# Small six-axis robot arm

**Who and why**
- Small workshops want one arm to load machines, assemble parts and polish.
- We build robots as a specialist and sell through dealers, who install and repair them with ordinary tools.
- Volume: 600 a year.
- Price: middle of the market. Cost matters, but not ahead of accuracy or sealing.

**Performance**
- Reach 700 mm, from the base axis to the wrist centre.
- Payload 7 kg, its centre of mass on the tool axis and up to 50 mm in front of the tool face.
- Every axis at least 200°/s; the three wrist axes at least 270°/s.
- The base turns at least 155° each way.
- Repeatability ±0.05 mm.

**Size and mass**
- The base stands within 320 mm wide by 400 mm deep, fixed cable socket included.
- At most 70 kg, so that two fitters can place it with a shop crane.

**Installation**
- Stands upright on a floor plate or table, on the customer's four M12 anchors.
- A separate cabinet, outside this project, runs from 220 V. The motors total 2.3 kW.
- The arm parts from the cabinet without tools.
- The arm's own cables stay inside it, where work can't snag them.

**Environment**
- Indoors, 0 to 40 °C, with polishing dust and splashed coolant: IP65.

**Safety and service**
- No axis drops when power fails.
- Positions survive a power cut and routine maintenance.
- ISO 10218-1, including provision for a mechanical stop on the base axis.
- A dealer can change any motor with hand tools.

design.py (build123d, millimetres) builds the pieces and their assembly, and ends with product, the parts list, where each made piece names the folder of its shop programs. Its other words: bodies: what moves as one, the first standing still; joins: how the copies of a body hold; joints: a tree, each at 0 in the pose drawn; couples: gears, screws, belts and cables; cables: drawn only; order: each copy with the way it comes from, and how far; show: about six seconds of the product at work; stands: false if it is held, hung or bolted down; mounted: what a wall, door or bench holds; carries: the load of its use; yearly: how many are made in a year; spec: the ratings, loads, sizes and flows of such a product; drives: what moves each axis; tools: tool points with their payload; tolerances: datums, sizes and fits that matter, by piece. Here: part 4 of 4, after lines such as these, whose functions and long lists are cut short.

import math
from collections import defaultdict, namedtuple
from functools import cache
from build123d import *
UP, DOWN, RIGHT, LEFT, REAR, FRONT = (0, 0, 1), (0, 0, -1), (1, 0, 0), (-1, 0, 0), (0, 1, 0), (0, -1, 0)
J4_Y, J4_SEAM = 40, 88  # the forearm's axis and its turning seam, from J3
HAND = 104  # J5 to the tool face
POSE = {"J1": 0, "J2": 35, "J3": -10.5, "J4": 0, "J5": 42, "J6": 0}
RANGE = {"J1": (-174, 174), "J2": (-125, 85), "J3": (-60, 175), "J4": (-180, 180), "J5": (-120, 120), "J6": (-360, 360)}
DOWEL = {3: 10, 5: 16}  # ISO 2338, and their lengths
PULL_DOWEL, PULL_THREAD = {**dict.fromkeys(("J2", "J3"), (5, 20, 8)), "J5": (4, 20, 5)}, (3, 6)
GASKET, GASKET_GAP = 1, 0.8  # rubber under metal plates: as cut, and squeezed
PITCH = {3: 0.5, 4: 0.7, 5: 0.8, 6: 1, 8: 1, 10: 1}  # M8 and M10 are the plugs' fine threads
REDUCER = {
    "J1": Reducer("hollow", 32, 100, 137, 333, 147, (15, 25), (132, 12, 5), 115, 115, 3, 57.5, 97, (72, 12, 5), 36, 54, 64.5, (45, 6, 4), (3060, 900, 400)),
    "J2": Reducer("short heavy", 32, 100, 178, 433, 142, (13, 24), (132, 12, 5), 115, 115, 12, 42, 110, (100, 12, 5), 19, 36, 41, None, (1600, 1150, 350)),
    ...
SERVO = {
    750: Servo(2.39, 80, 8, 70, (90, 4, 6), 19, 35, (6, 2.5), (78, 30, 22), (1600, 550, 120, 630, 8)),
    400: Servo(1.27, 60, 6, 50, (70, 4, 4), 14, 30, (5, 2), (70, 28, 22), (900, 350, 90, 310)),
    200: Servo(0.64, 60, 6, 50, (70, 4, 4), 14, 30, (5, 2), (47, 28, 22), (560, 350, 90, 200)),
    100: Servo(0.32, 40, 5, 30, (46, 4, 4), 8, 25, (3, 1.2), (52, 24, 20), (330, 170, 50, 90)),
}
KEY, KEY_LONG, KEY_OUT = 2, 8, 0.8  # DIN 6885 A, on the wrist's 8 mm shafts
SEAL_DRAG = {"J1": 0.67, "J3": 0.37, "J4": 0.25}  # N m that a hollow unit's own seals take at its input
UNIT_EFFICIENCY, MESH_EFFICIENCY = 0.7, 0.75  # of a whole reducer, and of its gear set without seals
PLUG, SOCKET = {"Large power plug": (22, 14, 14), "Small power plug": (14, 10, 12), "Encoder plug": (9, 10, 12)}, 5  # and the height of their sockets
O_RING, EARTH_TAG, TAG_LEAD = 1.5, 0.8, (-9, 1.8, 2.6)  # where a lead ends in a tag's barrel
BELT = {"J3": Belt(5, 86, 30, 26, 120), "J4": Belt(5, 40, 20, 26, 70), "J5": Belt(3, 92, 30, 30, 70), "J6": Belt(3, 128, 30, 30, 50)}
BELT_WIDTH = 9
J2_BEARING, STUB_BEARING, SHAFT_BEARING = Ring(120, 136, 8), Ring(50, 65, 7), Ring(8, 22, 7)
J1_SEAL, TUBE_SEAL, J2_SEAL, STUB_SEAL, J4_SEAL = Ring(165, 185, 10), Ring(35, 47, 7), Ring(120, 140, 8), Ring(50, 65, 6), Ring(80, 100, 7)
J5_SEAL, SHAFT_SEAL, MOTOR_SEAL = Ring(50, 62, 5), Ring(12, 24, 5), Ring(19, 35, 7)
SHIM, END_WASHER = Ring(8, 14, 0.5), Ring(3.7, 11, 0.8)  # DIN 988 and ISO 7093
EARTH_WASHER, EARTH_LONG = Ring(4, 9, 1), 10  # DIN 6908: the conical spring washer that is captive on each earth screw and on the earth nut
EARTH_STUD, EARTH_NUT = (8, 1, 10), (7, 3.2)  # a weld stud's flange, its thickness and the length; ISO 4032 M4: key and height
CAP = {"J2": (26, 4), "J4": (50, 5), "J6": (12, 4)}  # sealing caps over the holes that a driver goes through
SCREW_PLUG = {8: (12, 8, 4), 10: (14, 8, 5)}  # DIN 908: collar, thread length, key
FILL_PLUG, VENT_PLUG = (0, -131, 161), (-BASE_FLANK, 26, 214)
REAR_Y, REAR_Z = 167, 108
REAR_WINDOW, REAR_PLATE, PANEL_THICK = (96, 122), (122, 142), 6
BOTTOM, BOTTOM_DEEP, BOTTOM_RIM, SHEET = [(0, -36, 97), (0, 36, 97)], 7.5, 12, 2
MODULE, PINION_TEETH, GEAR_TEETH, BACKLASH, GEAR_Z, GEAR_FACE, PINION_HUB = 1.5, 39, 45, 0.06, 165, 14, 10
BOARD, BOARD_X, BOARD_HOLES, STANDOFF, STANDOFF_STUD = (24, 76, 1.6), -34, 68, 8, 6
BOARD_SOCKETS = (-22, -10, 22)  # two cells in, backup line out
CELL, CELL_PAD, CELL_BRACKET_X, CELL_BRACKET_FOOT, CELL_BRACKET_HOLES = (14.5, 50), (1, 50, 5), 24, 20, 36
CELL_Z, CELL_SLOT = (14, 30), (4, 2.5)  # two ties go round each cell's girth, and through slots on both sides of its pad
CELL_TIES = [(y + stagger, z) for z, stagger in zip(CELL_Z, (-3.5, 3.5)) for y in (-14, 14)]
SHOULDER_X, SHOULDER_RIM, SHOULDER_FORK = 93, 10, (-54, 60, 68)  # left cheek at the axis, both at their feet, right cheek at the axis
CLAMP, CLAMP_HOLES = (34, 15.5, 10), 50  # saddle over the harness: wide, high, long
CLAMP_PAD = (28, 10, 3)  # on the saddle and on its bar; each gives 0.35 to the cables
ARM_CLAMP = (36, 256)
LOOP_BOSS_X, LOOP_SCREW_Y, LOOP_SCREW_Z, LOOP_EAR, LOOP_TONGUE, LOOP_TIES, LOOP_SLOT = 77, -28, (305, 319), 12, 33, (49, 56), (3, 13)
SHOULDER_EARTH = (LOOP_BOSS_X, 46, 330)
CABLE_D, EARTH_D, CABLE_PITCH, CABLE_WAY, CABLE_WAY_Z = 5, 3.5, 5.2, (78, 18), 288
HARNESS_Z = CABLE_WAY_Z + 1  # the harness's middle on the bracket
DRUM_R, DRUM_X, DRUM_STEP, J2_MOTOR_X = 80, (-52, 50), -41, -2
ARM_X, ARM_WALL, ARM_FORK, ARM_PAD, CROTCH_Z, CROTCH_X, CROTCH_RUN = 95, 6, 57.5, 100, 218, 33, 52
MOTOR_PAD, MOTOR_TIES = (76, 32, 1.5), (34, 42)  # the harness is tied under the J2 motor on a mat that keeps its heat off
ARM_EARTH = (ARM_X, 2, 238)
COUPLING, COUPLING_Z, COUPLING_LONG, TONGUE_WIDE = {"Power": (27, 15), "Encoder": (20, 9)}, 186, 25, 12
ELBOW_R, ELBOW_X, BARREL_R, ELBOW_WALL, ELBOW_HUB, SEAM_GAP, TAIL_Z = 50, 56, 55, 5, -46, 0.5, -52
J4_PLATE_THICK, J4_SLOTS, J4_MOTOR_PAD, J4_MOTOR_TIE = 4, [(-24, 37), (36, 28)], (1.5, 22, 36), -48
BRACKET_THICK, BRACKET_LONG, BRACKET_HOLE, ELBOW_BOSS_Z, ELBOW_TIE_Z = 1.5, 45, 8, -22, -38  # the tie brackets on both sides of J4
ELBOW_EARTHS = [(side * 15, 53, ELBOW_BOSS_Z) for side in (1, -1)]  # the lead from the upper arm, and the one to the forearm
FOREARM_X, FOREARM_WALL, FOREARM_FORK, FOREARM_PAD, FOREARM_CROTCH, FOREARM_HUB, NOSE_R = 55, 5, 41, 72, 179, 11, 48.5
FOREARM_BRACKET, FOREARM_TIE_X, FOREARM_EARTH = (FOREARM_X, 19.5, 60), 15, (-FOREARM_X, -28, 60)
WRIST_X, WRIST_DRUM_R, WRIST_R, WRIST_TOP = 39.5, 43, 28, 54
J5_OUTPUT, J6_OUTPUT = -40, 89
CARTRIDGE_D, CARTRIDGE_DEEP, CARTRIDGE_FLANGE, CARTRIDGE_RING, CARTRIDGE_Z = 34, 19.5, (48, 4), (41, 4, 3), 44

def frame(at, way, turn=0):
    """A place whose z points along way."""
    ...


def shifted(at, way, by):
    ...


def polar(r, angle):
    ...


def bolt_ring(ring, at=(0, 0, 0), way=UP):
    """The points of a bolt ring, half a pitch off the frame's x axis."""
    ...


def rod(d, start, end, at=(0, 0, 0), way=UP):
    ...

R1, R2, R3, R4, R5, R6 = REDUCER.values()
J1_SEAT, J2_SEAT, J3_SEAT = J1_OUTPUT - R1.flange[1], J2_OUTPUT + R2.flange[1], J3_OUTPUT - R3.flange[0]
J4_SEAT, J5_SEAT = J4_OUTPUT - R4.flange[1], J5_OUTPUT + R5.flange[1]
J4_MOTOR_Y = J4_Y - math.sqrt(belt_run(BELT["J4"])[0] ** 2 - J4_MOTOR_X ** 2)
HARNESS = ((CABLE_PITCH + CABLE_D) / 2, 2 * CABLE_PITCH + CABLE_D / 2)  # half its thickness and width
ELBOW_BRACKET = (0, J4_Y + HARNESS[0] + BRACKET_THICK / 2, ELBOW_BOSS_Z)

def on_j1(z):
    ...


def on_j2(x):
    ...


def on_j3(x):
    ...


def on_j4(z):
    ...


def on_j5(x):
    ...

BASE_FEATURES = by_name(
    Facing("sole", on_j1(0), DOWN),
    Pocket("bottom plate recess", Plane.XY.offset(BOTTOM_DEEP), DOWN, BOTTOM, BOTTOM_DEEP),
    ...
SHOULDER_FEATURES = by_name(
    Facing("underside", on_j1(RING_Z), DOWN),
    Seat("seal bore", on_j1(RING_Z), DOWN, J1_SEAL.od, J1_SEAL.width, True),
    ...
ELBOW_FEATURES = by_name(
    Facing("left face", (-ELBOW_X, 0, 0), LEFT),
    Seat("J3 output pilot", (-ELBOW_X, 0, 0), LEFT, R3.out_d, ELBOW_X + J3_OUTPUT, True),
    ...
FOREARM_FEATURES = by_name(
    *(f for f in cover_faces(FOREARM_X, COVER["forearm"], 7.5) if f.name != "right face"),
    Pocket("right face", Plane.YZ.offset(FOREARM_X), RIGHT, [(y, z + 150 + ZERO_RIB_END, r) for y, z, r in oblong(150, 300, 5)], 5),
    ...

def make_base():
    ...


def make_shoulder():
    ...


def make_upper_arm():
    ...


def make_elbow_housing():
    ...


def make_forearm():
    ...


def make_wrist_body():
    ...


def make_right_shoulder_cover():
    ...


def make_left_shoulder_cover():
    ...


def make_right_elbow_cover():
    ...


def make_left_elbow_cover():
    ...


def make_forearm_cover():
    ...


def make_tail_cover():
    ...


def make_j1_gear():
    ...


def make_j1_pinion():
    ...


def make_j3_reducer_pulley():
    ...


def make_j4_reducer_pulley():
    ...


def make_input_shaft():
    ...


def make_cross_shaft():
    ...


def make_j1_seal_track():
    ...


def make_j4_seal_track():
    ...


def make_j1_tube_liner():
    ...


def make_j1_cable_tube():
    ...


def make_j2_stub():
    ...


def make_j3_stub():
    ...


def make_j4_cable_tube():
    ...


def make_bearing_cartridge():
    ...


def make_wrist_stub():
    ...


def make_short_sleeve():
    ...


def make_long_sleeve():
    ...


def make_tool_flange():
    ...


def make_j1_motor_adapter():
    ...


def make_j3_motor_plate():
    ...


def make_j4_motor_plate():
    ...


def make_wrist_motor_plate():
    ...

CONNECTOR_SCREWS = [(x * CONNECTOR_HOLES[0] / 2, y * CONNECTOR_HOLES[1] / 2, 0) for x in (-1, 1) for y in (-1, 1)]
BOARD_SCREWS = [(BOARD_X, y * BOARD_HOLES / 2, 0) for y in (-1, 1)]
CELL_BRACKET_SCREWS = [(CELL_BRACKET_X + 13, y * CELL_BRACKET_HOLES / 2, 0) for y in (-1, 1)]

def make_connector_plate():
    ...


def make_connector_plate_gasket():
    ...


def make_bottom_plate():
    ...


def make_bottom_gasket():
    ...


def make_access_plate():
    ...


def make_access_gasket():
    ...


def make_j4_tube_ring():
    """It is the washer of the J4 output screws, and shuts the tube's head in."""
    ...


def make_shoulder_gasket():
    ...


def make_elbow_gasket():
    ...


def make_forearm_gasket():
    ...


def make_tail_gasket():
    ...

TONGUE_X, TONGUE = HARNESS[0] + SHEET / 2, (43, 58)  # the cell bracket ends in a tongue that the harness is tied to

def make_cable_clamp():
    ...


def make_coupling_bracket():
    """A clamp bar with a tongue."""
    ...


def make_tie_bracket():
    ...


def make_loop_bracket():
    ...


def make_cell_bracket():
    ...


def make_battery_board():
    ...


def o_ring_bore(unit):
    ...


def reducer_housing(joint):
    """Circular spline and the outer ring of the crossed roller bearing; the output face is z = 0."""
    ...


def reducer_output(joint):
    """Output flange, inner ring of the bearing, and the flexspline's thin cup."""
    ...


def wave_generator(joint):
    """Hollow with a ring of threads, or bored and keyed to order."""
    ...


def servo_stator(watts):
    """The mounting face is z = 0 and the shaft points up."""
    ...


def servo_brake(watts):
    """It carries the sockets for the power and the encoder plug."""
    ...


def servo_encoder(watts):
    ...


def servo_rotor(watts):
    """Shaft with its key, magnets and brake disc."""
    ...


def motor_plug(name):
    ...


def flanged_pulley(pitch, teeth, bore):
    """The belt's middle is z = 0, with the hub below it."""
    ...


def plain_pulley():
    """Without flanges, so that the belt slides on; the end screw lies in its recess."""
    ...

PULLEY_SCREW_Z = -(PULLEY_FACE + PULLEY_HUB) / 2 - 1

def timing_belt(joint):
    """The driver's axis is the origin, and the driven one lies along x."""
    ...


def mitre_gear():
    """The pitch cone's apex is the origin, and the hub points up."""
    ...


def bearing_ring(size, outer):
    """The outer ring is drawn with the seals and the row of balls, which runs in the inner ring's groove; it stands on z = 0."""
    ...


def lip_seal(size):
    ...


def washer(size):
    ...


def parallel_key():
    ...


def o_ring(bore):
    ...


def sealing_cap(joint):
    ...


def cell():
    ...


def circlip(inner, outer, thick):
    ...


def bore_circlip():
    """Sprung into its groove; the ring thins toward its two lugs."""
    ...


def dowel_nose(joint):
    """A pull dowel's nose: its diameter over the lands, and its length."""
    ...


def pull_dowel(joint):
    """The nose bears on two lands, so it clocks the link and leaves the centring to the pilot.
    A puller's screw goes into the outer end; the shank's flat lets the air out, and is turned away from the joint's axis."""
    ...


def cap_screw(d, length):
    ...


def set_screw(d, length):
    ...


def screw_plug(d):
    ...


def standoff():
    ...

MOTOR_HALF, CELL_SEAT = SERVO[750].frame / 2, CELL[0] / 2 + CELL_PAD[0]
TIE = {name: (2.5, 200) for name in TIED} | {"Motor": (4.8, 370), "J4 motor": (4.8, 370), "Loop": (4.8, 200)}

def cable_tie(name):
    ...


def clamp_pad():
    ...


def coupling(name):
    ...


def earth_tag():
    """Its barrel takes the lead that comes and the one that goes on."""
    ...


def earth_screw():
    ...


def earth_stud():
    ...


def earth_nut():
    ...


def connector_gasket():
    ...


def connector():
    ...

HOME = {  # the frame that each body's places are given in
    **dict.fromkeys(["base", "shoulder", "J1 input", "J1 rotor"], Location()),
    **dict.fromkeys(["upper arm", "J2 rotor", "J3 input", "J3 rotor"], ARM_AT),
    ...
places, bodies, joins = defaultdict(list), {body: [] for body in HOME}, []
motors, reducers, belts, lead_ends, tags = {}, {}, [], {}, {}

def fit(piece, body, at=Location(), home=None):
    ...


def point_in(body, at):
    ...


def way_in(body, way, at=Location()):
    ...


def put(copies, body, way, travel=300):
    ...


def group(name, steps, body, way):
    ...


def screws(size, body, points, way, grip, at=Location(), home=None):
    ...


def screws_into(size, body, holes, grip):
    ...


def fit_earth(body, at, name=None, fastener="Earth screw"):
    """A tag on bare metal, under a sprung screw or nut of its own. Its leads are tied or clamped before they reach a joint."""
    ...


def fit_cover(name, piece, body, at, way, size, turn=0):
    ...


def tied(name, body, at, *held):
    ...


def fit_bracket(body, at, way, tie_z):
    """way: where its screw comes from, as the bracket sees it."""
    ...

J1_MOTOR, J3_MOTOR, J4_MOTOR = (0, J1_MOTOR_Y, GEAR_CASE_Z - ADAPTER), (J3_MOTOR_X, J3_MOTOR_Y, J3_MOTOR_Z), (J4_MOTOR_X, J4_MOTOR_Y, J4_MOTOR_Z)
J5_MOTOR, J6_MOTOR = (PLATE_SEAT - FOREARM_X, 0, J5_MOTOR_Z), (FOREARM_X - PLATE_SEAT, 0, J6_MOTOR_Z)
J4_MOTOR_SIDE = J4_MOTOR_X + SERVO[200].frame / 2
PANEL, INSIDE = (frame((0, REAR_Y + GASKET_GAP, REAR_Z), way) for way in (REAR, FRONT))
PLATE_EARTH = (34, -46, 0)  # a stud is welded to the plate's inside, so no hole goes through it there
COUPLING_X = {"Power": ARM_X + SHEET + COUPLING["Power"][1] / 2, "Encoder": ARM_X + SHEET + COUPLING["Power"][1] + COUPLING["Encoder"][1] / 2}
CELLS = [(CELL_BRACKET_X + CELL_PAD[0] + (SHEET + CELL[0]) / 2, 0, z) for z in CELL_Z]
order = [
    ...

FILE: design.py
    tied("Coupling", "upper arm", frame((ARM_X + SHEET, ARM_CLAMP[0], COUPLING_Z + 8), UP, 180), "Coupling bracket-1", "Power coupling-1", "Encoder coupling-1"),
    *fit_bracket("elbow", frame(ELBOW_BRACKET, DOWN, -90), UP, ELBOW_BOSS_Z - ELBOW_TIE_Z),
    *fit_bracket("forearm", frame(shifted(FOREARM_BRACKET, RIGHT, BRACKET_THICK), LEFT), DOWN, FOREARM_X + BRACKET_THICK - FOREARM_TIE_X),
    *fit_earth("shoulder", frame(SHOULDER_EARTH, RIGHT, 90)),
    *fit_earth("upper arm", frame(ARM_EARTH, RIGHT, 90)),
    *fit_earth("elbow", frame(ELBOW_EARTHS[0], DOWN, -135)),
    *fit_earth("elbow", frame(ELBOW_EARTHS[1], DOWN, -45), "J4"),
    *fit_earth("forearm", frame(FOREARM_EARTH, LEFT, 180)),
    put(fit("Connector plate gasket", "base", PANEL * Pos(0, 0, -GASKET_GAP)), "base", REAR),
    *group("connector plate", [
        {"put": [fit("Connector plate", "base", PANEL)]},
        put(fit("Earth stud", "base", INSIDE * Pos(PLATE_EARTH)), "base", FRONT),
        put(fit("Connector gasket", "base", PANEL * Pos(0, 0, PANEL_THICK)), "base", REAR),
        put(fit("Connector", "base", PANEL * Pos(0, 0, PANEL_THICK + GASKET_GAP)), "base", REAR),
        screws("M4x10", "base", CONNECTOR_SCREWS, UP, PANEL_THICK + GASKET_GAP + 4, PANEL),
        *fit_earth("base", INSIDE * frame(shifted(PLATE_EARTH, UP, EARTH_STUD[1]), UP, 15), "plate", "Earth nut"),
        put([fit("Standoff", "base", INSIDE * Pos(at)) for at in BOARD_SCREWS], "base", FRONT),
        put(fit("Battery board", "base", INSIDE * Pos(BOARD_X, 0, STANDOFF)), "base", FRONT),
        screws("M3x5", "base", BOARD_SCREWS, UP, STANDOFF + BOARD[2], INSIDE),
        put(fit("Cell bracket", "base", INSIDE), "base", FRONT),
        screws("M3x8", "base", CELL_BRACKET_SCREWS, UP, SHEET, INSIDE),
        put([fit("Cell pad", "base", INSIDE * Pos(CELL_BRACKET_X + SHEET / 2, -CELL_PAD[1] / 2, z - CELL_PAD[2] / 2)) for z in CELL_Z], "base", RIGHT),
        put([fit("Cell", "base", INSIDE * frame(at, REAR)) for at in CELLS], "base", RIGHT),
        *(tied("Cell", "base", INSIDE * frame((CELLS[0][0], y, z), REAR, 180), f"Cell-{CELL_Z.index(z) + 1}", "Cell bracket-1") for y, z in CELL_TIES),
        tied("Harness", "base", INSIDE * Pos(0, 0, TONGUE[1] - 7), "Cell bracket-1")], "base", REAR),
    screws_into("M4x14", "base", BASE_FEATURES["rear screws"], PANEL_THICK + GASKET_GAP),
    put(fit("Bottom gasket", "base", Pos(on_j1(BOTTOM_DEEP - GASKET))), "base", DOWN),
    put(fit("Bottom plate", "base", Pos(on_j1(BOTTOM_DEEP - GASKET_GAP - SHEET))), "base", DOWN),
    screws_into("M4x10", "base", BASE_FEATURES["bottom screws"], SHEET + GASKET_GAP),
    put(fit("Screw plug M10", "base", frame(FILL_PLUG, FRONT)), "base", FRONT),
    put(fit("Screw plug M10", "base", frame(shifted(VENT_PLUG, LEFT, -3), LEFT)), "base", LEFT),
    # covers
    *fit_cover("tail", "Tail cover", "elbow", (0, 0, TAIL_Z), DOWN, "M3x10", 180),
    *fit_cover("shoulder", "Left shoulder cover", "shoulder", (-SHOULDER_X, 0, 0), LEFT, "M4x12"),
    *fit_cover("shoulder", "Right shoulder cover", "shoulder", (SHOULDER_X, 0, 0), RIGHT, "M4x12"),
    *fit_cover("elbow", "Left elbow cover", "upper arm", (-ARM_X, 0, 0), LEFT, "M4x12"),
    *fit_cover("elbow", "Right elbow cover", "upper arm", (ARM_X, 0, 0), RIGHT, "M4x12"),
    *fit_cover("forearm", "Forearm cover", "forearm", (-FOREARM_X, 0, 0), LEFT, "M3x10", 180),
    *fit_cover("forearm", "Forearm cover", "forearm", (FOREARM_X, 0, 0), RIGHT, "M3x10"),
]
joins += [*([f"Cell pad-{k + 1}", "Cell bracket-1", "glue"] for k in range(len(CELLS))),
          ["Motor mat-1", motors["J2"][0], "glue"], ["J4 motor mat-1", motors["J4"][2], "glue"], ["Earth stud-1", "Connector plate-1", "weld"]]


# ================================================================ harness
# Each cable is a sleeve of loose fine-strand cores that bears twisting; it is drawn as one round cable
def cable(corners, d=CABLE_D, finish="black rubber"):
    """A cable along corners (body, point), rounded at each as widely as the runs allow."""
    points = [at for _, at in corners]
    runs = [b - a for a, b in zip(points, points[1:])]
    sharp = [0] + [math.tan(math.radians(a.get_angle(b)) / 2) + 1e-3 for a, b in zip(runs, runs[1:])] + [0]
    through = [[corners[0][0], points[0], runs[0].normalized()]]
    for k in range(1, len(runs)):
        radius = min(10 * d, runs[k - 1].length / (sharp[k - 1] + sharp[k]), runs[k].length / (sharp[k] + sharp[k + 1]))
        for side, run in ((-1, runs[k - 1]), (1, runs[k])):
            point = points[k] + run.normalized() * side * radius * sharp[k]
            if (point - through[-1][1]).length > 1 and (point - points[-1]).length > 1:
                through.append([corners[k][0], point, run.normalized()])
    through.append([corners[-1][0], points[-1], runs[-1].normalized()])
    return {"d": d, "finish": finish, "through": [[body, [round(v, 2) for v in at], [round(v, 4) for v in way]] for body, at, way in through]}


def on(body, *points, at=Location()):
    return [(body, (HOME[body] * at * Pos(point)).position) for point in points]


def strand(middle, off, twists):
    """The corners of one cable of a bundle. off: where it lies from the middle at the start; twists: degrees on each run."""
    runs = [(b - a).normalized() for (_, a), (_, b) in zip(middle, middle[1:])]
    off, corners = Vector(way_in(middle[0][0], off)), []
    for (body, point), before, after, twist in zip(middle, runs[:1] + runs, runs + runs[-1:], (0, *twists)):
        cos, sin = polar(1, twist)
        off, mitre = off * cos + before.cross(off) * sin, (before + after).normalized()
        corners.append((body, point + off - before * (off.dot(mitre) / before.dot(mitre))))
        off = off - mitre * (2 * off.dot(mitre))
    return corners


# The harness is two layers (a) of five cables (b), with the earth lead along one edge.
LAYER = {"Power": CABLE_PITCH / 2, "Encoder": -CABLE_PITCH / 2}
COLUMN = {f"J{k + 4}": k * CABLE_PITCH for k in range(-2, 3)}
EARTH_COLUMN = COLUMN["J6"] + 3.6
WRIST_COLUMN = COLUMN["J5"] + 4  # the middle of what goes through J4
CONTACTS_Y, SAG_Y, SAG_Z = REAR_Y - 8, 74, 48  # the sag in the base takes J1's twist, and lets the connector plate out for a change of cells
CLAMPED = SHEET + CLAMP[1] / 2  # the harness's middle above a clamp's posts
UNDER_MOTOR = -MOTOR_HALF - MOTOR_PAD[2] - HARNESS[0]
# The J2 loop is one wide U of 213 to 232, from the bracket's ties to those under the motor. Both its ends lie along the axis, so it swings
# in the cover's bay without folding: its radius is 38 or more over the whole range. Corners, and the twist on the way to each.
J2_LOOP = [(108, 0, HARNESS_Z, 0), (120, -17, 317, 5), (123, -26, 334, 19), (129, -89, 363, 42)]
J2_LOOP_END = (72, 59)  # x and twist of the last corner, under the motor
# The coil in the forearm winds and unwinds with J4; from tie to tie over 500 of cable take its 180 degrees. Radius, angle and z of its corners.
J4_COIL = [(0, 0, 36), (69, -91, 49), (44, -30, 28), (43, 60, 28), (45, 120, 33), (42, 180, 54), (45, 240, 60), (45, 309, 52)]
J4_COIL_TWIST = -9
J3_TWIST = (-28, -32)  # before and in the stub; the harness lies untwisted in the middle of J3's range
# Behind the J4 motor the cables lie still. Each goes straight on from the motor's tie, round its corners, and straight into its plug, tag or next tie.
Way = namedtuple("Way", "first corners last")
TAIL_WAY = {
    "J4": {"Power": Way(5, [(37, 7, -82), (18, 53, -69)], 14), "Encoder": Way(28, [(40, 40, -58), (4, 58, -62)], 4)},
    "J5": {"Power": Way(25, [(18, 31, -75), (-11, 33, -60)], 5), "Encoder": Way(22, [(19, 28, -69), (-5, 38, -58)], 7)},
    "J6": {"Power": Way(23, [(24, 40, -89), (12, 40, -68)], 17), "Encoder": Way(11, [(22, 18, -96), (18, 41, -64)], 10)},
}
EARTH_WAYS = Way(21, [(33, 10, -92), (41, 27, -50)], 12), Way(12, [(-40, 43, -43), (0, 57, -64), (21, 47, -61)], 6)  # to the elbow's first tag, and from its second


def to_plug(joint, layer, out=18):
    name, body, at = lead_ends[joint][list(LAYER).index(layer)]
    _, deep, long = PLUG[name]
    return on(body, (0, deep / 2 + out, -long / 2), (0, deep / 2, -long / 2), at=at)


def to_tag(name, side, out=12):
    (body, at), (x, y, z) = tags[name], TAG_LEAD
    return on(body, (x - out, side * y, z), (x, side * y, z), at=at)


def through_j1(a, b):
    """In the tube the two layers open into a ring."""
    v, u = polar(9.1, a / LAYER["Power"] * (96.5 - 6.4 * b))
    return (on("base", (a, CONTACTS_Y, REAR_Z + b), (a, SAG_Y - b, REAR_Z + b), (a, SAG_Y - b, SAG_Z + b), (u, v, SAG_Z + v), (u, v, 134))
            + on("shoulder", (u, v, 264), (u, v, HARNESS_Z - u), (LOOP_TIES[0] - 3, b, HARNESS_Z - a)))

def through_j2(a, b):
    middle = (on("shoulder", (LOOP_TIES[1] + 2, 0, HARNESS_Z), *(corner[:3] for corner in J2_LOOP))
              + on("upper arm", *((x, 0, UNDER_MOTOR) for x in (J2_LOOP_END[0], MOTOR_TIES[1] + 2))))
    return strand(middle, (0, b, -a), [corner[3] for corner in J2_LOOP] + [J2_LOOP_END[1], 0]) + on("upper arm", (MOTOR_TIES[0] + 2, b, UNDER_MOTOR + a))


def through_drum(a, b):
    """Round the rear of the J2 motor, and into the waist."""
    return on("upper arm", *((9.5 + b, y, z) for y, z in ((b, UNDER_MOTOR + a), (60 - a, UNDER_MOTOR + a), (60 - a, 5), (31 - a, 86))))


def up_waist(a, b, x):
    """The layers turn a quarter as they cross to the right cheek."""
    b -= COLUMN["J5"]
    return on("upper arm", (49 + (b - a) * 0.6, 30 - (b + a) * 0.8, 147 - (b - a) * 0.55), (x, ARM_CLAMP[0] - b, COUPLING_Z - 13 + a))


def through_j3(a, b, way):
    """From the arm's clamp through the stub and the tie on the J4 motor, and round the motor's back."""
    x, (y, z), beside = ARM_X + CLAMPED, ARM_CLAMP, J4_MOTOR_SIDE + J4_MOTOR_PAD[0] + HARNESS[0]
    middle = (on("upper arm", (x, y, z - 16), (x, y, z + 18), on_j3(x))
              + on("elbow", (ELBOW_X, J4_MOTOR_Y, 0), *((beside, J4_MOTOR_Y, z) for z in (0, J4_MOTOR_TIE + 2, J4_MOTOR_TIE - 2, J4_MOTOR_TIE - way.first))))
    return strand(middle, (-a, COLUMN["J5"] - b, 0), [0, *J3_TWIST, 0, 0, 0, 0]) + on("elbow", *way.corners)


def through_j4(a, b, way):
    _, y, z = shifted(FOREARM_BRACKET, FRONT, HARNESS[0] + BRACKET_THICK / 2)
    middle = on("elbow", on_j4(ELBOW_TIE_Z - way.last), on_j4(ELBOW_TIE_Z - 1))
    middle += on("forearm", (0, 0, FOREARM_HUB), *((*polar(r, angle), z) for r, angle, z in J4_COIL), (FOREARM_TIE_X + 27, y, z), (FOREARM_TIE_X, y, z))
    return strand(middle, (b - WRIST_COLUMN, -a, 0), [0, 0, 0] + [J4_COIL_TWIST] * len(J4_COIL) + [0])


def motor_leads(joint, layer):
    """The runs from the connector to one plug of a motor."""
    a, end = LAYER[layer], to_plug(joint, layer)
    if joint == "J1":
        x, _, z = end[0][1]
        return [on("base", (-5 * a, CONTACTS_Y, 76), (-5 * a, 128, 76), (-5 * a, 110, z), (-22 * a, 62, z), (x, 14, z)) + end[1:]]
    b = COLUMN[joint]
    route = through_j1(a, b) + through_j2(a, b)
    if joint == "J2":  # round the front of the motor, and back along it
        x, z = 12 - a, 3 * a
        return [route + on("upper arm", (x, b, UNDER_MOTOR + a), (x, -56, UNDER_MOTOR + a), (x, -48, z), (78, -46, z)) + to_plug(joint, layer, 22)]
    route += through_drum(a, b)
    if joint == "J3":
        return [route + end]
    x, y = COUPLING_X[layer], ARM_CLAMP[0] + COLUMN["J5"] - b
    route += up_waist(a, b, x) + on("upper arm", (x, y, COUPLING_Z))
    way = TAIL_WAY[joint][layer]
    onward = on("upper arm", (x, y, COUPLING_Z + COUPLING_LONG), (x, y, COUPLING_Z + COUPLING_LONG + 8)) + through_j3(a, b, way)
    if joint == "J4":
        return [route, onward + to_plug(joint, layer, way.last)]
    onward += through_j4(a, b, way)
    y = FOREARM_BRACKET[1] - 6 + a
    rise = [(-23, y, 64), (-2 + 2 * a, 38, 99 - a), (29 + 2 * a, 38 - a, 122 - 2 * a)] if joint == "J5" else [(-2 + a, y, 59), (-8 + 2 * a, 36 + a, 73)]
    return [route, onward + on("forearm", *rise) + end]


def earth_leads():
    """From the connector to the plate and the base, and from the connector through each link in turn to the forearm."""
    b, (coming, going) = EARTH_COLUMN, EARTH_WAYS
    edge, low, back = (LOOP_TONGUE - EARTH_D) / 2, HARNESS_Z - HARNESS[0] + EARTH_D / 2, CABLE_WAY[0] / 2 - EARTH_D
    return [
        on("base", (4, -22, 9), (4, -22, 36), (8, -52, 36), at=INSIDE) + to_tag("plate", 1, 13),
        to_tag("plate", -1, 14)[::-1] + on("base", (22, 120, 54), (42, 100, 44), (60, 60, 60), (55, 80, 120)) + to_tag("base", 0),
        through_j1(0, b)[:-1] + on("shoulder", *((x, edge, low) for x in (LOOP_TIES[0] - 3, LOOP_TIES[1] + 2, 66))) + to_tag("shoulder", -1, 35),
        to_tag("shoulder", 1, 12)[::-1] + on("shoulder", (81, back, 291), (60, back, 291), (33, back, 292), (33, b, HARNESS_Z), (LOOP_TIES[0] - 3, b, HARNESS_Z))
        + through_j2(0, b) + through_drum(0, b) + up_waist(0, b, ARM_X)[:1] + to_tag("upper arm", 1, 20),
        to_tag("upper arm", -1, 13)[::-1] + on("upper arm", (ARM_X + CLAMPED, ARM_CLAMP[0] + COLUMN["J5"] - b, 216))
        + through_j3(0, b, coming) + to_tag("elbow", 0, coming.last),
        to_tag("J4", 0, going.first)[::-1] + on("elbow", *going.corners) + through_j4(0, b, going) + to_tag("forearm", 0, 30),
    ]


def panel_lead(*points):
    return cable(on("base", *points, at=INSIDE), 2, "red rubber")


BOARD_TOP = STANDOFF + BOARD[2]
cables = [
    *(cable(run, finish=finish) for joint in motors for layer, finish in zip(LAYER, ("orange rubber", "green rubber")) for run in motor_leads(joint, layer)),
    *(cable(run, EARTH_D, "yellow rubber") for run in earth_leads()),
    *(panel_lead((x, -CELL[1] / 2, z + 4), (x, -34 - (32 - z) / 2, z + 4), (x, -34 - (32 - z) / 2, 58), (BOARD_X, socket - 12, 58),
                 (BOARD_X, socket, 30), (BOARD_X, socket, BOARD_TOP)) for (x, _, z), socket in zip(CELLS, BOARD_SOCKETS)),
    panel_lead((BOARD_X, BOARD_SOCKETS[2], BOARD_TOP), (BOARD_X, BOARD_SOCKETS[2], 32), (-10, 30, 32), (-10, 30, 9)),
]


if __name__ == "__main__":
    assembly = Compound(children=[
        *[at * make_base() for at in places["Base"]],  # Base
        *[at * make_j1_seal_track() for at in places["J1 seal track"]],  # J1 seal track
        *[at * make_j1_gear() for at in places["J1 gear"]],  # J1 gear
        *[at * make_j1_motor_adapter() for at in places["J1 motor adapter"]],  # J1 motor adapter
        *[at * make_j1_pinion() for at in places["J1 pinion"]],  # J1 pinion
        *[at * make_shoulder() for at in places["Shoulder"]],  # Shoulder
        *[at * make_j1_cable_tube() for at in places["J1 cable tube"]],  # J1 cable tube
        *[at * make_j1_tube_liner() for at in places["J1 tube liner"]],  # J1 tube liner
        *[at * make_access_gasket() for at in places["Access gasket"]],  # Access gasket
        *[at * make_access_plate() for at in places["Access plate"]],  # Access plate
        *[at * make_upper_arm() for at in places["Upper arm"]],  # Upper arm
        *[at * make_j2_stub() for at in places["J2 stub"]],  # J2 stub
        *[at * make_elbow_housing() for at in places["Elbow housing"]],  # Elbow housing
        *[at * make_j3_reducer_pulley() for at in places["J3 reducer pulley"]],  # J3 reducer pulley
        *[at * make_j3_stub() for at in places["J3 stub"]],  # J3 stub
        *[at * make_j3_motor_plate() for at in places["J3 motor plate"]],  # J3 motor plate
        *[at * make_j4_reducer_pulley() for at in places["J4 reducer pulley"]],  # J4 reducer pulley
        *[at * make_j4_motor_plate() for at in places["J4 motor plate"]],  # J4 motor plate
        *[at * make_forearm() for at in places["Forearm"]],  # Forearm
        *[at * make_j4_seal_track() for at in places["J4 seal track"]],  # J4 seal track
        *[at * make_j4_cable_tube() for at in places["J4 cable tube"]],  # J4 cable tube
        *[at * make_j4_tube_ring() for at in places["J4 tube ring"]],  # J4 tube ring
        *[at * make_wrist_body() for at in places["Wrist body"]],  # Wrist body
        *[at * make_bearing_cartridge() for at in places["Bearing cartridge"]],  # Bearing cartridge
        *[at * make_input_shaft() for at in places["Input shaft"]],  # Input shaft
        *[at * make_short_sleeve() for at in places["Short sleeve"]],  # Short sleeve
        *[at * make_tool_flange() for at in places["Tool flange"]],  # Tool flange
        *[at * make_wrist_motor_plate() for at in places["Wrist motor plate"]],  # Wrist motor plate
        *[at * make_wrist_stub() for at in places["Wrist stub"]],  # Wrist stub
        *[at * make_cross_shaft() for at in places["Cross shaft"]],  # Cross shaft
        *[at * make_long_sleeve() for at in places["Long sleeve"]],  # Long sleeve
        *[at * make_loop_bracket() for at in places["Loop bracket"]],  # Loop bracket
        *[at * make_cable_clamp() for at in places["Cable clamp"]],  # Cable clamp
        *[at * make_coupling_bracket() for at in places["Coupling bracket"]],  # Coupling bracket
        *[at * make_tie_bracket() for at in places["Tie bracket"]],  # Tie bracket
        *[at * make_connector_plate_gasket() for at in places["Connector plate gasket"]],  # Connector plate gasket
        *[at * make_connector_plate() for at in places["Connector plate"]],  # Connector plate
        *[at * make_battery_board() for at in places["Battery board"]],  # Battery board
        *[at * make_cell_bracket() for at in places["Cell bracket"]],  # Cell bracket
        *[at * make_bottom_gasket() for at in places["Bottom gasket"]],  # Bottom gasket
        *[at * make_bottom_plate() for at in places["Bottom plate"]],  # Bottom plate
        *[at * make_tail_gasket() for at in places["Tail gasket"]],  # Tail gasket
        *[at * make_tail_cover() for at in places["Tail cover"]],  # Tail cover
        *[at * make_shoulder_gasket() for at in places["Shoulder gasket"]],  # Shoulder gasket
        *[at * make_left_shoulder_cover() for at in places["Left shoulder cover"]],  # Left shoulder cover
        *[at * make_right_shoulder_cover() for at in places["Right shoulder cover"]],  # Right shoulder cover
        *[at * make_elbow_gasket() for at in places["Elbow gasket"]],  # Elbow gasket
        *[at * make_left_elbow_cover() for at in places["Left elbow cover"]],  # Left elbow cover
        *[at * make_right_elbow_cover() for at in places["Right elbow cover"]],  # Right elbow cover
        *[at * make_forearm_gasket() for at in places["Forearm gasket"]],  # Forearm gasket
        *[at * make_forearm_cover() for at in places["Forearm cover"]],  # Forearm cover
        *[at * bore_circlip() for at in places["Bore circlip"]],  # Bore circlip
        *[at * cable_tie("Bundle") for at in places["Bundle tie"]],  # Bundle tie
        *[at * cell() for at in places["Cell"]],  # Cell
        *[at * Solid.make_box(*CELL_PAD) for at in places["Cell pad"]],  # Cell pad
        *[at * cable_tie("Cell") for at in places["Cell tie"]],  # Cell tie
        *[at * clamp_pad() for at in places["Clamp pad"]],  # Clamp pad
        *[at * connector() for at in places["Connector"]],  # Connector
        *[at * connector_gasket() for at in places["Connector gasket"]],  # Connector gasket
        *[at * cable_tie("Coupling") for at in places["Coupling tie"]],  # Coupling tie
        *[at * rod(3, 0, DOWEL[3]) for at in places["Dowel 3x10"]],  # Dowel 3x10
        *[at * rod(5, 0, DOWEL[5]) for at in places["Dowel 5x16"]],  # Dowel 5x16
        *[at * earth_nut() for at in places["Earth nut"]],  # Earth nut
        *[at * earth_screw() for at in places["Earth screw"]],  # Earth screw
        *[at * earth_stud() for at in places["Earth stud"]],  # Earth stud
        *[at * earth_tag() for at in places["Earth tag"]],  # Earth tag
        *[at * coupling("Encoder") for at in places["Encoder coupling"]],  # Encoder coupling
        *[at * motor_plug("Encoder plug") for at in places["Encoder plug"]],  # Encoder plug
        *[at * washer(END_WASHER) for at in places["End washer"]],  # End washer
        *[at * cable_tie("Harness") for at in places["Harness tie"]],  # Harness tie
        *[at * reducer_housing("J1") for at in places["J1 reducer housing"]],  # J1 reducer housing
        *[at * reducer_output("J1") for at in places["J1 reducer output"]],  # J1 reducer output
        *[at * lip_seal(J1_SEAL) for at in places["J1 seal"]],  # J1 seal
        *[at * wave_generator("J1") for at in places["J1 wave generator"]],  # J1 wave generator
        *[at * bearing_ring(J2_BEARING, outer=False) for at in places["J2 bearing inner ring"]],  # J2 bearing inner ring
        *[at * bearing_ring(J2_BEARING, outer=True) for at in places["J2 bearing outer ring"]],  # J2 bearing outer ring
        *[at * reducer_housing("J2") for at in places["J2 reducer housing"]],  # J2 reducer housing
        *[at * reducer_output("J2") for at in places["J2 reducer output"]],  # J2 reducer output
        *[at * lip_seal(J2_SEAL) for at in places["J2 seal"]],  # J2 seal
        *[at * sealing_cap("J2") for at in places["J2 sealing cap"]],  # J2 sealing cap
        *[at * wave_generator("J2") for at in places["J2 wave generator"]],  # J2 wave generator
        *[at * timing_belt("J3") for at in places["J3 belt"]],  # J3 belt
        *[at * flanged_pulley(5, 30, 14) for at in places["J3 motor pulley"]],  # J3 motor pulley
        *[at * reducer_housing("J3") for at in places["J3 reducer housing"]],  # J3 reducer housing
        *[at * reducer_output("J3") for at in places["J3 reducer output"]],  # J3 reducer output
        *[at * wave_generator("J3") for at in places["J3 wave generator"]],  # J3 wave generator
        *[at * timing_belt("J4") for at in places["J4 belt"]],  # J4 belt
        *[at * flanged_pulley(5, 20, 14) for at in places["J4 motor pulley"]],  # J4 motor pulley
        *[at * Solid.make_box(*J4_MOTOR_PAD) for at in places["J4 motor mat"]],  # J4 motor mat
        *[at * cable_tie("J4 motor") for at in places["J4 motor tie"]],  # J4 motor tie
        *[at * reducer_housing("J4") for at in places["J4 reducer housing"]],  # J4 reducer housing
        *[at * reducer_output("J4") for at in places["J4 reducer output"]],  # J4 reducer output
        *[at * lip_seal(J4_SEAL) for at in places["J4 seal"]],  # J4 seal
        *[at * sealing_cap("J4") for at in places["J4 sealing cap"]],  # J4 sealing cap
        *[at * wave_generator("J4") for at in places["J4 wave generator"]],  # J4 wave generator
        *[at * timing_belt("J5") for at in places["J5 belt"]],  # J5 belt
        *[at * reducer_housing("J5") for at in places["J5 reducer housing"]],  # J5 reducer housing
        *[at * reducer_output("J5") for at in places["J5 reducer output"]],  # J5 reducer output
        *[at * lip_seal(J5_SEAL) for at in places["J5 seal"]],  # J5 seal
        *[at * wave_generator("J5") for at in places["J5 wave generator"]],  # J5 wave generator
        *[at * timing_belt("J6") for at in places["J6 belt"]],  # J6 belt
        *[at * reducer_housing("J6") for at in places["J6 reducer housing"]],  # J6 reducer housing
        *[at * reducer_output("J6") for at in places["J6 reducer output"]],  # J6 reducer output
        *[at * sealing_cap("J6") for at in places["J6 sealing cap"]],  # J6 sealing cap
        *[at * wave_generator("J6") for at in places["J6 wave generator"]],  # J6 wave generator
        *[at * parallel_key() for at in places["Key"]],  # Key
        *[at * motor_plug("Large power plug") for at in places["Large power plug"]],  # Large power plug
        *[at * cable_tie("Loop") for at in places["Loop tie"]],  # Loop tie
        *[at * mitre_gear() for at in places["Mitre gear"]],  # Mitre gear
        *[at * Solid.make_box(*MOTOR_PAD) for at in places["Motor mat"]],  # Motor mat
        *[at * cable_tie("Motor") for at in places["Motor tie"]],  # Motor tie
        *[at * o_ring(116) for at in places["O-ring 116"]],  # O-ring 116
        *[at * o_ring(51) for at in places["O-ring 51"]],  # O-ring 51
        *[at * o_ring(65) for at in places["O-ring 65"]],  # O-ring 65
        *[at * o_ring(75) for at in places["O-ring 75"]],  # O-ring 75
        *[at * plain_pulley() for at in places["Plain pulley"]],  # Plain pulley
        *[at * coupling("Power") for at in places["Power coupling"]],  # Power coupling
        *[at * pull_dowel("J5") for at in places["Pull dowel 4x20"]],  # Pull dowel 4x20
        *[at * pull_dowel("J2") for at in places["Pull dowel 5x20"]],  # Pull dowel 5x20
        *[at * servo_brake(100) for at in places["Servo 100 W brake"]],  # Servo 100 W brake
        *[at * servo_encoder(100) for at in places["Servo 100 W encoder"]],  # Servo 100 W encoder
        *[at * servo_rotor(100) for at in places["Servo 100 W rotor"]],  # Servo 100 W rotor
        *[at * servo_stator(100) for at in places["Servo 100 W stator"]],  # Servo 100 W stator
        *[at * servo_brake(200) for at in places["Servo 200 W brake"]],  # Servo 200 W brake
        *[at * servo_encoder(200) for at in places["Servo 200 W encoder"]],  # Servo 200 W encoder
        *[at * servo_rotor(200) for at in places["Servo 200 W rotor"]],  # Servo 200 W rotor
        *[at * servo_stator(200) for at in places["Servo 200 W stator"]],  # Servo 200 W stator
        *[at * servo_brake(400) for at in places["Servo 400 W brake"]],  # Servo 400 W brake
        *[at * servo_encoder(400) for at in places["Servo 400 W encoder"]],  # Servo 400 W encoder
        *[at * servo_rotor(400) for at in places["Servo 400 W rotor"]],  # Servo 400 W rotor
        *[at * servo_stator(400) for at in places["Servo 400 W stator"]],  # Servo 400 W stator
        *[at * servo_brake(750) for at in places["Servo 750 W brake"]],  # Servo 750 W brake
        *[at * servo_encoder(750) for at in places["Servo 750 W encoder"]],  # Servo 750 W encoder
        *[at * lip_seal(MOTOR_SEAL) for at in places["Servo 750 W oil seal"]],  # Servo 750 W oil seal
        *[at * servo_rotor(750) for at in places["Servo 750 W rotor"]],  # Servo 750 W rotor
        *[at * servo_stator(750) for at in places["Servo 750 W stator"]],  # Servo 750 W stator
        *[at * bearing_ring(SHAFT_BEARING, outer=False) for at in places["Shaft bearing inner ring"]],  # Shaft bearing inner ring
        *[at * bearing_ring(SHAFT_BEARING, outer=True) for at in places["Shaft bearing outer ring"]],  # Shaft bearing outer ring
        *[at * circlip(7.6, 10.6, 0.8) for at in places["Shaft circlip"]],  # Shaft circlip
        *[at * lip_seal(SHAFT_SEAL) for at in places["Shaft seal"]],  # Shaft seal
        *[at * washer(SHIM) for at in places["Shim"]],  # Shim
        *[at * motor_plug("Small power plug") for at in places["Small power plug"]],  # Small power plug
        *[at * standoff() for at in places["Standoff"]],  # Standoff
        *[at * bearing_ring(STUB_BEARING, outer=False) for at in places["Stub bearing inner ring"]],  # Stub bearing inner ring
        *[at * bearing_ring(STUB_BEARING, outer=True) for at in places["Stub bearing outer ring"]],  # Stub bearing outer ring
        *[at * lip_seal(STUB_SEAL) for at in places["Stub seal"]],  # Stub seal
        *[at * lip_seal(TUBE_SEAL) for at in places["Tube seal"]],  # Tube seal
        *[at * flanged_pulley(3, 30, 8) for at in places["Wrist pulley"]],  # Wrist pulley
        *[at * cap_screw(3, 10) for at in places["Screw M3x10"]],  # Screw M3x10
        *[at * cap_screw(3, 14) for at in places["Screw M3x14"]],  # Screw M3x14
        *[at * cap_screw(3, 16) for at in places["Screw M3x16"]],  # Screw M3x16
        *[at * cap_screw(3, 20) for at in places["Screw M3x20"]],  # Screw M3x20
        *[at * cap_screw(3, 5) for at in places["Screw M3x5"]],  # Screw M3x5
        *[at * cap_screw(3, 8) for at in places["Screw M3x8"]],  # Screw M3x8
        *[at * cap_screw(4, 10) for at in places["Screw M4x10"]],  # Screw M4x10
        *[at * cap_screw(4, 12) for at in places["Screw M4x12"]],  # Screw M4x12
        *[at * cap_screw(4, 14) for at in places["Screw M4x14"]],  # Screw M4x14
        *[at * cap_screw(4, 16) for at in places["Screw M4x16"]],  # Screw M4x16
        *[at * cap_screw(4, 18) for at in places["Screw M4x18"]],  # Screw M4x18
        *[at * cap_screw(4, 35) for at in places["Screw M4x35"]],  # Screw M4x35
        *[at * cap_screw(5, 14) for at in places["Screw M5x14"]],  # Screw M5x14
        *[at * cap_screw(5, 16) for at in places["Screw M5x16"]],  # Screw M5x16
        *[at * cap_screw(5, 20) for at in places["Screw M5x20"]],  # Screw M5x20
        *[at * cap_screw(5, 25) for at in places["Screw M5x25"]],  # Screw M5x25
        *[at * cap_screw(6, 16) for at in places["Screw M6x16"]],  # Screw M6x16
        *[at * cap_screw(6, 18) for at in places["Screw M6x18"]],  # Screw M6x18
        *[at * cap_screw(6, 20) for at in places["Screw M6x20"]],  # Screw M6x20
        *[at * screw_plug(10) for at in places["Screw plug M10"]],  # Screw plug M10
        *[at * screw_plug(8) for at in places["Screw plug M8"]],  # Screw plug M8
        *[at * set_screw(3, 4) for at in places["Set screw M3x4"]],  # Set screw M3x4
        *[at * set_screw(5, 6) for at in places["Set screw M5x6"]],  # Set screw M5x6
    ])


def made(material, finish, *names):
    return {name: {"folder": name.lower().replace(" ", "_"), "material": material, "finish": finish} for name in names}


def bought(name, material, finish, grams, **more):
    return {"bought": name, "material": material, "finish": finish, "grams": grams, **more}


def thread(d, start, end, male=False):
    return {"male": male, "d": d, "pitch": PITCH[d], "from": list(start), "to": list(end)}


def reducer_pieces(joint):
    unit = REDUCER[joint]
    name = f"strain wave reducer, {unit.kind} unit size {unit.size} with crossed roller bearing, {unit.ratio} to 1, {unit.rated} N m"
    outputs = [thread(unit.out_ring[2], at, shifted(at, DOWN, 2.5 * unit.out_ring[2])) for at in bolt_ring(unit.out_ring)]
    inputs = [thread(unit.in_ring[2], at, shifted(at, UP, 2.5 * unit.in_ring[2])) for at in bolt_ring(unit.in_ring, (0, 0, -unit.tail))] if unit.in_ring else []
    return {f"{joint} reducer housing": bought(name, "alloy steel", "bright steel", unit.grams[0]),
            f"{joint} reducer output": bought(name, "bearing steel", "bright steel", unit.grams[1], threads=outputs),
            f"{joint} wave generator": bought(name, "alloy steel", "bright steel", unit.grams[2], threads=inputs),
            f"O-ring {o_ring_bore(unit)}": {"bought": f"ORING {o_ring_bore(unit)}x{O_RING}"}}


def servo_pieces(watts):
    servo = SERVO[watts]
    name = f"AC servo motor 220 V {watts} W, {servo.torque} N m, 6000 rpm at most, frame {servo.frame}, with key, "
    name += "oil seal, " * (watts == 750) + "24 V spring brake and 17 bit absolute encoder"
    name += " that counts its turns without a cell" * (watts < 400)  # J4 to J6: a change of the J4 belt parts their cables
    parts = (("stator", "aluminium", "black paint"), ("brake", "steel", "dark grey paint"), ("encoder", "PBT", "black plastic"),
             ("rotor", "steel", "bright steel"), ("oil seal", "rubber FKM", "black rubber"))
    pieces = {f"Servo {watts} W {part}": bought(name, material, finish, grams) for (part, material, finish), grams in zip(parts, servo.grams)}
    if watts > 100:
        pieces[f"Servo {watts} W rotor"]["threads"] = [thread(servo.key[0], (0, 0, servo.reach), (0, 0, servo.reach - 14))]
    return pieces


def bearing_pieces(piece, name, size, grams):
    return {f"{piece} {ring} ring": bought("{}, {} x {} x {}".format(name, *size), "bearing steel", "bright steel", grams / 2) for ring in ("outer", "inner")}


def pulley_piece(pitch, teeth, bore, grams):
    screws = [thread(3, *(shifted((0, 0, PULLEY_SCREW_Z), way, r) for r in (bore + 1, bore / 2))) for way in (RIGHT, REAR)]
    return bought(f"short-hub pulley for a {BELT_WIDTH} mm HTD {pitch}M timing belt, {teeth} teeth, bored {bore} with keyway", "aluminium",
                  "aluminium", grams, threads=screws)


def hinge(name, on, moves, at, way):
    limits = {"range": [end - POSE[name] for end in RANGE[name]]} if name in RANGE else {}
    return {"name": name, "type": "hinge", "on": on, "moves": moves, "at": point_in(on, at), "axis": way_in(on, way), **limits}


def drive(joint, watts, first_stage, speed, **more):
    """The lesser of what the reducer bears and what the motor gives through it, after its seals' drag and its mesh's loss.
    A servo peaks at three times its torque."""
    unit, torque = REDUCER[joint], SERVO[watts].torque * first_stage
    rated, peak = (int(unit.ratio * min(UNIT_EFFICIENCY * given, MESH_EFFICIENCY * (given - SEAL_DRAG.get(joint, 0)))) for given in (torque, 3 * torque))
    return {"joint": joint, "by": motors[joint][:2], "rated": min(unit.rated, rated), "peak": min(unit.peak, peak), "speed": speed, "brake": True, **more}


def reduction(joint, follows, housing_held=True):
    ratio = -REDUCER[joint].ratio if housing_held else REDUCER[joint].ratio + 1
    return {"follows": follows, "drive": joint, "ratio": ratio, "between": [reducers[joint][2], reducers[joint][housing_held]], "unit": True}


RED, BLACK = "#d8102f paint", "#1b1b1d paint"
product = {
    "name": "Six-axis robot arm, 700 mm reach, 7 kg",
    "yearly": 600,
    "pieces": {
        **made("cast iron", BLACK, "Base"),
        **made("aluminium A356", RED, "Shoulder", "Upper arm", "Elbow housing", "Forearm", "Wrist body"),  # heat treated to T6 at the foundry
        **made("ABS V0", "#17181b plastic", "Left shoulder cover", "Right shoulder cover", "Left elbow cover", "Right elbow cover", "Forearm cover"),
        **made("ABS V0", "#d8102f plastic", "Tail cover"),
        **made("alloy steel 42CrMo4", "bright steel", "J1 gear", "J1 pinion"),
        **made("steel C45", "blackened steel", "J1 cable tube", "Tool flange"),
        **made("steel C45", "bright steel", "Input shaft", "Cross shaft", "Short sleeve", "Long sleeve"),
        **made("stainless steel 420", "bright steel", "J1 seal track", "J4 seal track", "J2 stub", "J3 stub", "Wrist stub"),
        **made("acetal (POM)", "white plastic", "J1 tube liner", "J4 cable tube"),
        **made("aluminium 6061-T6", "aluminium", "J1 motor adapter", "J3 reducer pulley", "J4 reducer pulley", "Bearing cartridge"),
        **made("mild steel S235", "zinc steel", "J3 motor plate", "J4 motor plate", "Wrist motor plate"),
        **made("aluminium 5052-H32", BLACK, "Connector plate"),
        **made("steel DC01", "zinc steel", "Bottom plate", "Cable clamp", "Loop bracket", "Cell bracket", "Coupling bracket", "Tie bracket", "J4 tube ring"),
        **made("aluminium 5052-H32", RED, "Access plate"),
        **made("foam", "black rubber", "Shoulder gasket", "Elbow gasket", "Forearm gasket", "Tail gasket"),  # closed-cell NBR
        **made("rubber NBR", "black rubber", "Access gasket", "Bottom gasket", "Connector plate gasket"),
        **made("FR4", "green plastic", "Battery board"),
        **{name: piece for joint in REDUCER for name, piece in reducer_pieces(joint).items()},
        **{name: piece for watts in SERVO for name, piece in servo_pieces(watts).items()},
        **bearing_pieces("J2 bearing", "thin-section deep groove ball bearing, sealed, C4", J2_BEARING, 150),
        **bearing_pieces("Stub bearing", "ball bearing 6810-2RS C4", STUB_BEARING, 52),
        "Shaft bearing outer ring": {"bought": "BEARING 608"},
        "Shaft bearing inner ring": {"bought": "BEARING 608"},
        **{name: bought("radial shaft seal {} x {} x {}, NBR".format(*size), "rubber NBR", "black rubber", grams)
           for name, size, grams in (("J1 seal", J1_SEAL, 90), ("Tube seal", TUBE_SEAL, 10), ("J2 seal", J2_SEAL, 55),
                                     ("Stub seal", STUB_SEAL, 15), ("J4 seal", J4_SEAL, 35), ("J5 seal", J5_SEAL, 10))},
        "Shaft seal": bought("radial shaft seal {} x {} x {}, FKM".format(*SHAFT_SEAL), "rubber FKM", "black rubber", 2.5),  # it runs at the motors' speed
        **{f"{joint} belt": bought(f"timing belt HTD {belt.pitch}M, {BELT_WIDTH} wide, endless, {belt.pitch * belt.teeth} long",
                                   "rubber", "black rubber", round(0.007 * belt.pitch ** 2 * belt.teeth), flexible=True)
           for joint, belt in BELT.items()},
        "J3 motor pulley": pulley_piece(5, 30, 14, 58),
        "J4 motor pulley": pulley_piece(5, 20, 14, 27),
        "Wrist pulley": pulley_piece(3, 30, 8, 23),
        "Plain pulley": bought(f"pulley without flanges for a {BELT_WIDTH} mm HTD 3M timing belt, 30 teeth, bored 8 with keyway and recess", "aluminium", "aluminium", 17),
        "Mitre gear": bought("mitre gear, module 1.25, 24 teeth, bore 8 with keyway, hardened", "alloy steel", "bright steel", 27),
        "Large power plug": bought("servo power and brake plug, angled, keyed, 6 poles with barrier and leading earth, 250 V 15 A", "PBT", "black plastic", 9),
        "Small power plug": bought("servo power and brake plug, angled, keyed, 6 poles with barrier and leading earth, 250 V 5 A", "PBT", "black plastic", 4),
        "Encoder plug": bought("servo encoder plug, angled, round, keyed, 6 poles and screen, 30 V 1 A", "PBT", "black plastic", 3),
        "Connector": bought("heavy-duty bulkhead connector size 16B, 72 poles and earth, 250 V 10 A, two latches", "aluminium", "grey paint", 260),
        "Connector gasket": bought("flange gasket for a size 16B bulkhead housing, NBR", "rubber NBR", "black rubber", 2),
        "Cell": bought("lithium cell ER14505 3.6 V, not rechargeable, with protection, leads and plug", "steel", "blue plastic", 19),
        "Earth tag": bought("tinned crimp ring lug for M4 and one or two 2.5 mm2 leads, protective earth", "copper", "zinc steel", 2),
        "Earth screw": bought(f"socket cap screw M4x{EARTH_LONG} with captive conical spring washer, DIN 6900-5", "steel", "zinc steel", 2.3,
                              threads=[thread(4, (0, 0, 0), (0, 0, EARTH_WASHER.width - EARTH_LONG), True)]),
        "Earth stud": bought(f"weld stud M4 x {EARTH_STUD[2]} with wide earthing flange, AlMg3", "aluminium 5052-H32", "aluminium", 0.4,
                             threads=[thread(4, (0, 0, EARTH_STUD[1]), (0, 0, EARTH_STUD[2]), True)]),
        "Earth nut": bought("hexagon nut M4 with captive conical spring washer", "steel", "zinc steel", 1.1,
                            threads=[thread(4, (0, 0, EARTH_WASHER.width), (0, 0, EARTH_WASHER.width + EARTH_NUT[1]))]),
        "Cell pad": bought("self-adhesive foam strip {1} x {2} x {0}".format(*CELL_PAD), "foam", "black rubber", 0.1),
        **{f"{name} tie": bought(f"cable tie {wide} x {long}, heat stabilised", "PA66", "white plastic", wide * long / 1000, flexible=True)
           for name, (wide, long) in TIE.items()},
        "Clamp pad": bought("self-adhesive rubber strip {} x {} x {}".format(*CLAMP_PAD), "rubber NBR", "black rubber", 1),
        "Motor mat": bought("self-adhesive silicone mat {} x {} x {}".format(*MOTOR_PAD), "silicone", "grey rubber", 3),
        "J4 motor mat": bought("self-adhesive silicone mat {2} x {1} x {0}".format(*J4_MOTOR_PAD), "silicone", "grey rubber", 1.4),

        "Power coupling": bought("wire-to-wire plug and socket, 3 x 6 poles in cavities of their own, 4.2 mm pitch, leading earths, latched, 600 V 9 A",
                                 "PA66", "white plastic", 16),
        "Encoder coupling": bought("wire-to-wire plug and socket, 3 x 7 poles, 2.5 mm pitch, latched, 50 V 2 A", "PA66", "black plastic", 8),
        "Key": bought(f"parallel key DIN6885 A {KEY} x {KEY} x {KEY_LONG}, steel C45", "steel C45", "bright steel", 0.24),
        "Shim": bought("shim ring {} x {} x {}, steel, DIN 988".format(*SHIM), "steel", "bright steel", 0.4),
        "End washer": bought("large washer ISO7093 M3.5, 11 x 0.8, zinc steel", "steel", "zinc steel", 0.5),
        "Standoff": bought("hexagon standoff M3 x 8 + 6, male and female", "brass", "brass", 1.5,
                           threads=[thread(3, (0, 0, 0), (0, 0, -STANDOFF_STUD), True), thread(3, (0, 0, STANDOFF), (0, 0, STANDOFF - 5))]),
        **{f"{joint} sealing cap": bought(f"bore sealing cap {d} x {high}, NBR on steel", "rubber NBR", RED if joint == "J4" else "black rubber", d / 4)
           for joint, (d, high) in CAP.items()},
        "Bore circlip": bought("bore circlip DIN 472 22 x 1, groove 23 x 1.1", "spring steel", "blackened steel", 1.1, flexible=True),
        "Shaft circlip": bought("external circlip DIN 471 8 x 0.8", "spring steel", "blackened steel", 0.2, flexible=True),
        **{f"Screw plug M{d}": bought(f"screw plug M{d}x1 with hexagon socket, collar and captive NBR ring", "steel", "zinc steel",
                                      d - 3, threads=[thread(d, (0, 0, 0), (0, 0, -size[1]), True)]) for d, size in SCREW_PLUG.items()},
        **{f"Dowel {d}x{long}": {"bought": f"ISO2338 {d}x{long}"} for d, long in DOWEL.items()},
        **{f"Pull dowel {d}x{long}": bought(f"pull dowel pin {d} m6 x {long} with M{PULL_THREAD[0]} inside thread and air flat, "
                                            + "diamond locating nose {:g} x {:g}, hardened".format(*dowel_nose(joint)),
                                            "steel", "bright steel", round(0.005 * d * d * long, 1), threads=[thread(PULL_THREAD[0], (0, 0, long), (0, 0, long - PULL_THREAD[1]))])
           for joint, (d, long, _) in PULL_DOWEL.items()},
        **{name: {"bought": "ISO4026 " + name.split()[-1]} for name in places if name.startswith("Set screw")},
        **{name: {"bought": "ISO4762 " + name.split()[-1], "finish": "zinc steel"} for name in places if name.startswith("Screw M")},
    },
    "bodies": bodies,
    "joins": joins,
    "joints": [
        hinge("J1", "base", "shoulder", on_j1(J1_SEAT), UP),
        hinge("J2", "shoulder", "upper arm", on_j2(0), LEFT),
        hinge("J3", "upper arm", "elbow", on_j3(0), LEFT),
        hinge("J4", "elbow", "forearm", on_j4(J4_SEAM), UP),
        hinge("J5", "forearm", "wrist", on_j5(0), LEFT),
        hinge("J6", "wrist", "flange", (0, 0, J6_OUTPUT), UP),
        hinge("J1 input", "base", "J1 input", on_j1(J1_SEAT), UP),
        hinge("J1 rotor", "base", "J1 rotor", J1_MOTOR, UP),
        hinge("J2 rotor", "upper arm", "J2 rotor", (J2_MOTOR_X, 0, 0), LEFT),
        hinge("J3 input", "upper arm", "J3 input", on_j3(J3_SEAT), LEFT),
        hinge("J3 rotor", "upper arm", "J3 rotor", J3_MOTOR, LEFT),
        hinge("J4 input", "elbow", "J4 input", on_j4(J4_SEAT), UP),
        hinge("J4 rotor", "elbow", "J4 rotor", J4_MOTOR, UP),
        hinge("J5 input", "forearm", "J5 input", on_j5(-FOREARM_X), LEFT),
        hinge("J5 rotor", "forearm", "J5 rotor", J5_MOTOR, LEFT),
        hinge("J6 input", "wrist", "J6 input", (0, 0, CARTRIDGE_Z), UP),
        hinge("J6 cross shaft", "wrist", "J6 cross shaft", (WRIST_X, 0, 0), RIGHT),
        hinge("J6 rotor", "forearm", "J6 rotor", J6_MOTOR, RIGHT),
    ],
    "couples": [
        reduction("J1", "J1 input"),
        {"follows": "J1 rotor", "drive": "J1 input", "ratio": -GEAR_TEETH / PINION_TEETH, "between": ["J1 pinion-1", "J1 gear-1"]},
        {**reduction("J2", "J2 rotor"), "ratio": R2.ratio},  # the motor rides on the arm that it lifts
        reduction("J3", "J3 input"),
        reduction("J4", "J4 input"),
        reduction("J5", "J5 input", housing_held=False),
        reduction("J6", "J6 input"),
        {"follows": "J6 cross shaft", "drive": "J6 input", "ratio": -1, "between": ["Mitre gear-2", "Mitre gear-1"]},
        *belts,  # the J6 belt passes J5, which adds its own turn to the J6 rotor's; the controller makes up for it, and the couple leaves it out
    ],
    "drives": [  # each drive limits its motor to the reducer's peak
        drive("J1", 750, GEAR_TEETH / PINION_TEETH, 220),
        drive("J2", 750, 1, 270),
        drive("J3", 400, BELT["J3"].driven / BELT["J3"].driver, 375),
        drive("J4", 200, BELT["J4"].driven / BELT["J4"].driver, 308),
        drive("J5", 100, 1, 300),
        drive("J6", 100, 1, 342, **{"with": "J5"}),
    ],
    "tools": [{"on": "Tool flange-1", "at": point_in("wrist", (0, 0, HAND)), "payload_kg": 7}],  # with its centre up to 50 off the face
    # The cabinet (220 V, 2.9 kVA) holds the six drives, the brake relays and the stop circuit, which cuts the drives and lets the brakes close.
    # Every rail but the last comes from it through the connector, 10 A a pole:
    #   motor power, 220 V three-phase from each axis's drive, with earth, in its orange cable:
    #     J1, J2 4.2 A (12.6 peak, two poles a phase); J3 2.6 A (7.8); J4 1.6 A (4.8); J5, J6 1.1 A (3.3)
    #   protective earth, in yellow leads of 2.5 mm2 to the connector plate's stud, and to screws of their own on base, shoulder, upper arm, elbow and forearm;
    #     they pass no plug, so a motor comes out without breaking them; no lead enters the wrist. The forearm's lead begins at a second tag in the elbow:
    #     for a change of the J4 belt that tag is unscrewed, the couplings' halves are drawn back through the J3 stub, and the belt goes over all three
    #   brakes, 24 V from each axis's relay, two more cores of the orange cable: J1, J2 0.42 A; J3, J4 0.36 A; J5, J6 0.3 A
    #   encoders, 5 V 0.1 A and a serial pair to each axis's drive, in its screened green cable, with plugs and a coupling of their own
    #   encoder backup for J1 to J3, 3.6 V, 0.3 mA at most, from the two cells through the battery board (red twin leads) to the connector's back, and on in the green cables
    "cables": cables,
    "tolerances": {  # the pull dowels stay tight in their castings up to 80 C
        name: {"features": [{"at": [round(v, 3) for v in shifted(hole.points[0], hole.way, -5)], "size": "H6"}]}
        for name, hole in (("Shoulder", SHOULDER_FEATURES["J2 dowel"]), ("Elbow housing", ELBOW_FEATURES["J3 dowel"]), ("Forearm", FOREARM_FEATURES["J5 dowel"]))},
    "order": order,
    "show": [
        {"move": {"J1": -60, "J2": -70, "J3": 5, "J4": 0, "J5": -92, "J6": 0}, "seconds": 1.3},
        {"move": {"J2": -92, "J3": 5, "J5": -70, "J6": 90}, "seconds": 0.7},
        {"move": {"J2": -45, "J3": 20, "J5": -120}, "seconds": 0.8},
        {"move": {"J1": 120, "J4": 90, "J5": -20, "J6": -180}, "seconds": 1.4},
        {"move": {"J2": -92, "J3": 5, "J4": 0, "J5": -70}, "seconds": 0.9},
        {"move": dict.fromkeys(POSE, 0), "seconds": 1.4},
    ],
    "carries": [{"on": ["Tool flange-1"], "newtons": 70}],
    "stands": False,
    "mounted": ["Base-1"],  # by the user's four M12 anchors and two dowels
    "spec": {"grams": 55000, "volts": 220, "watts": 2300, "ip": 65},
}
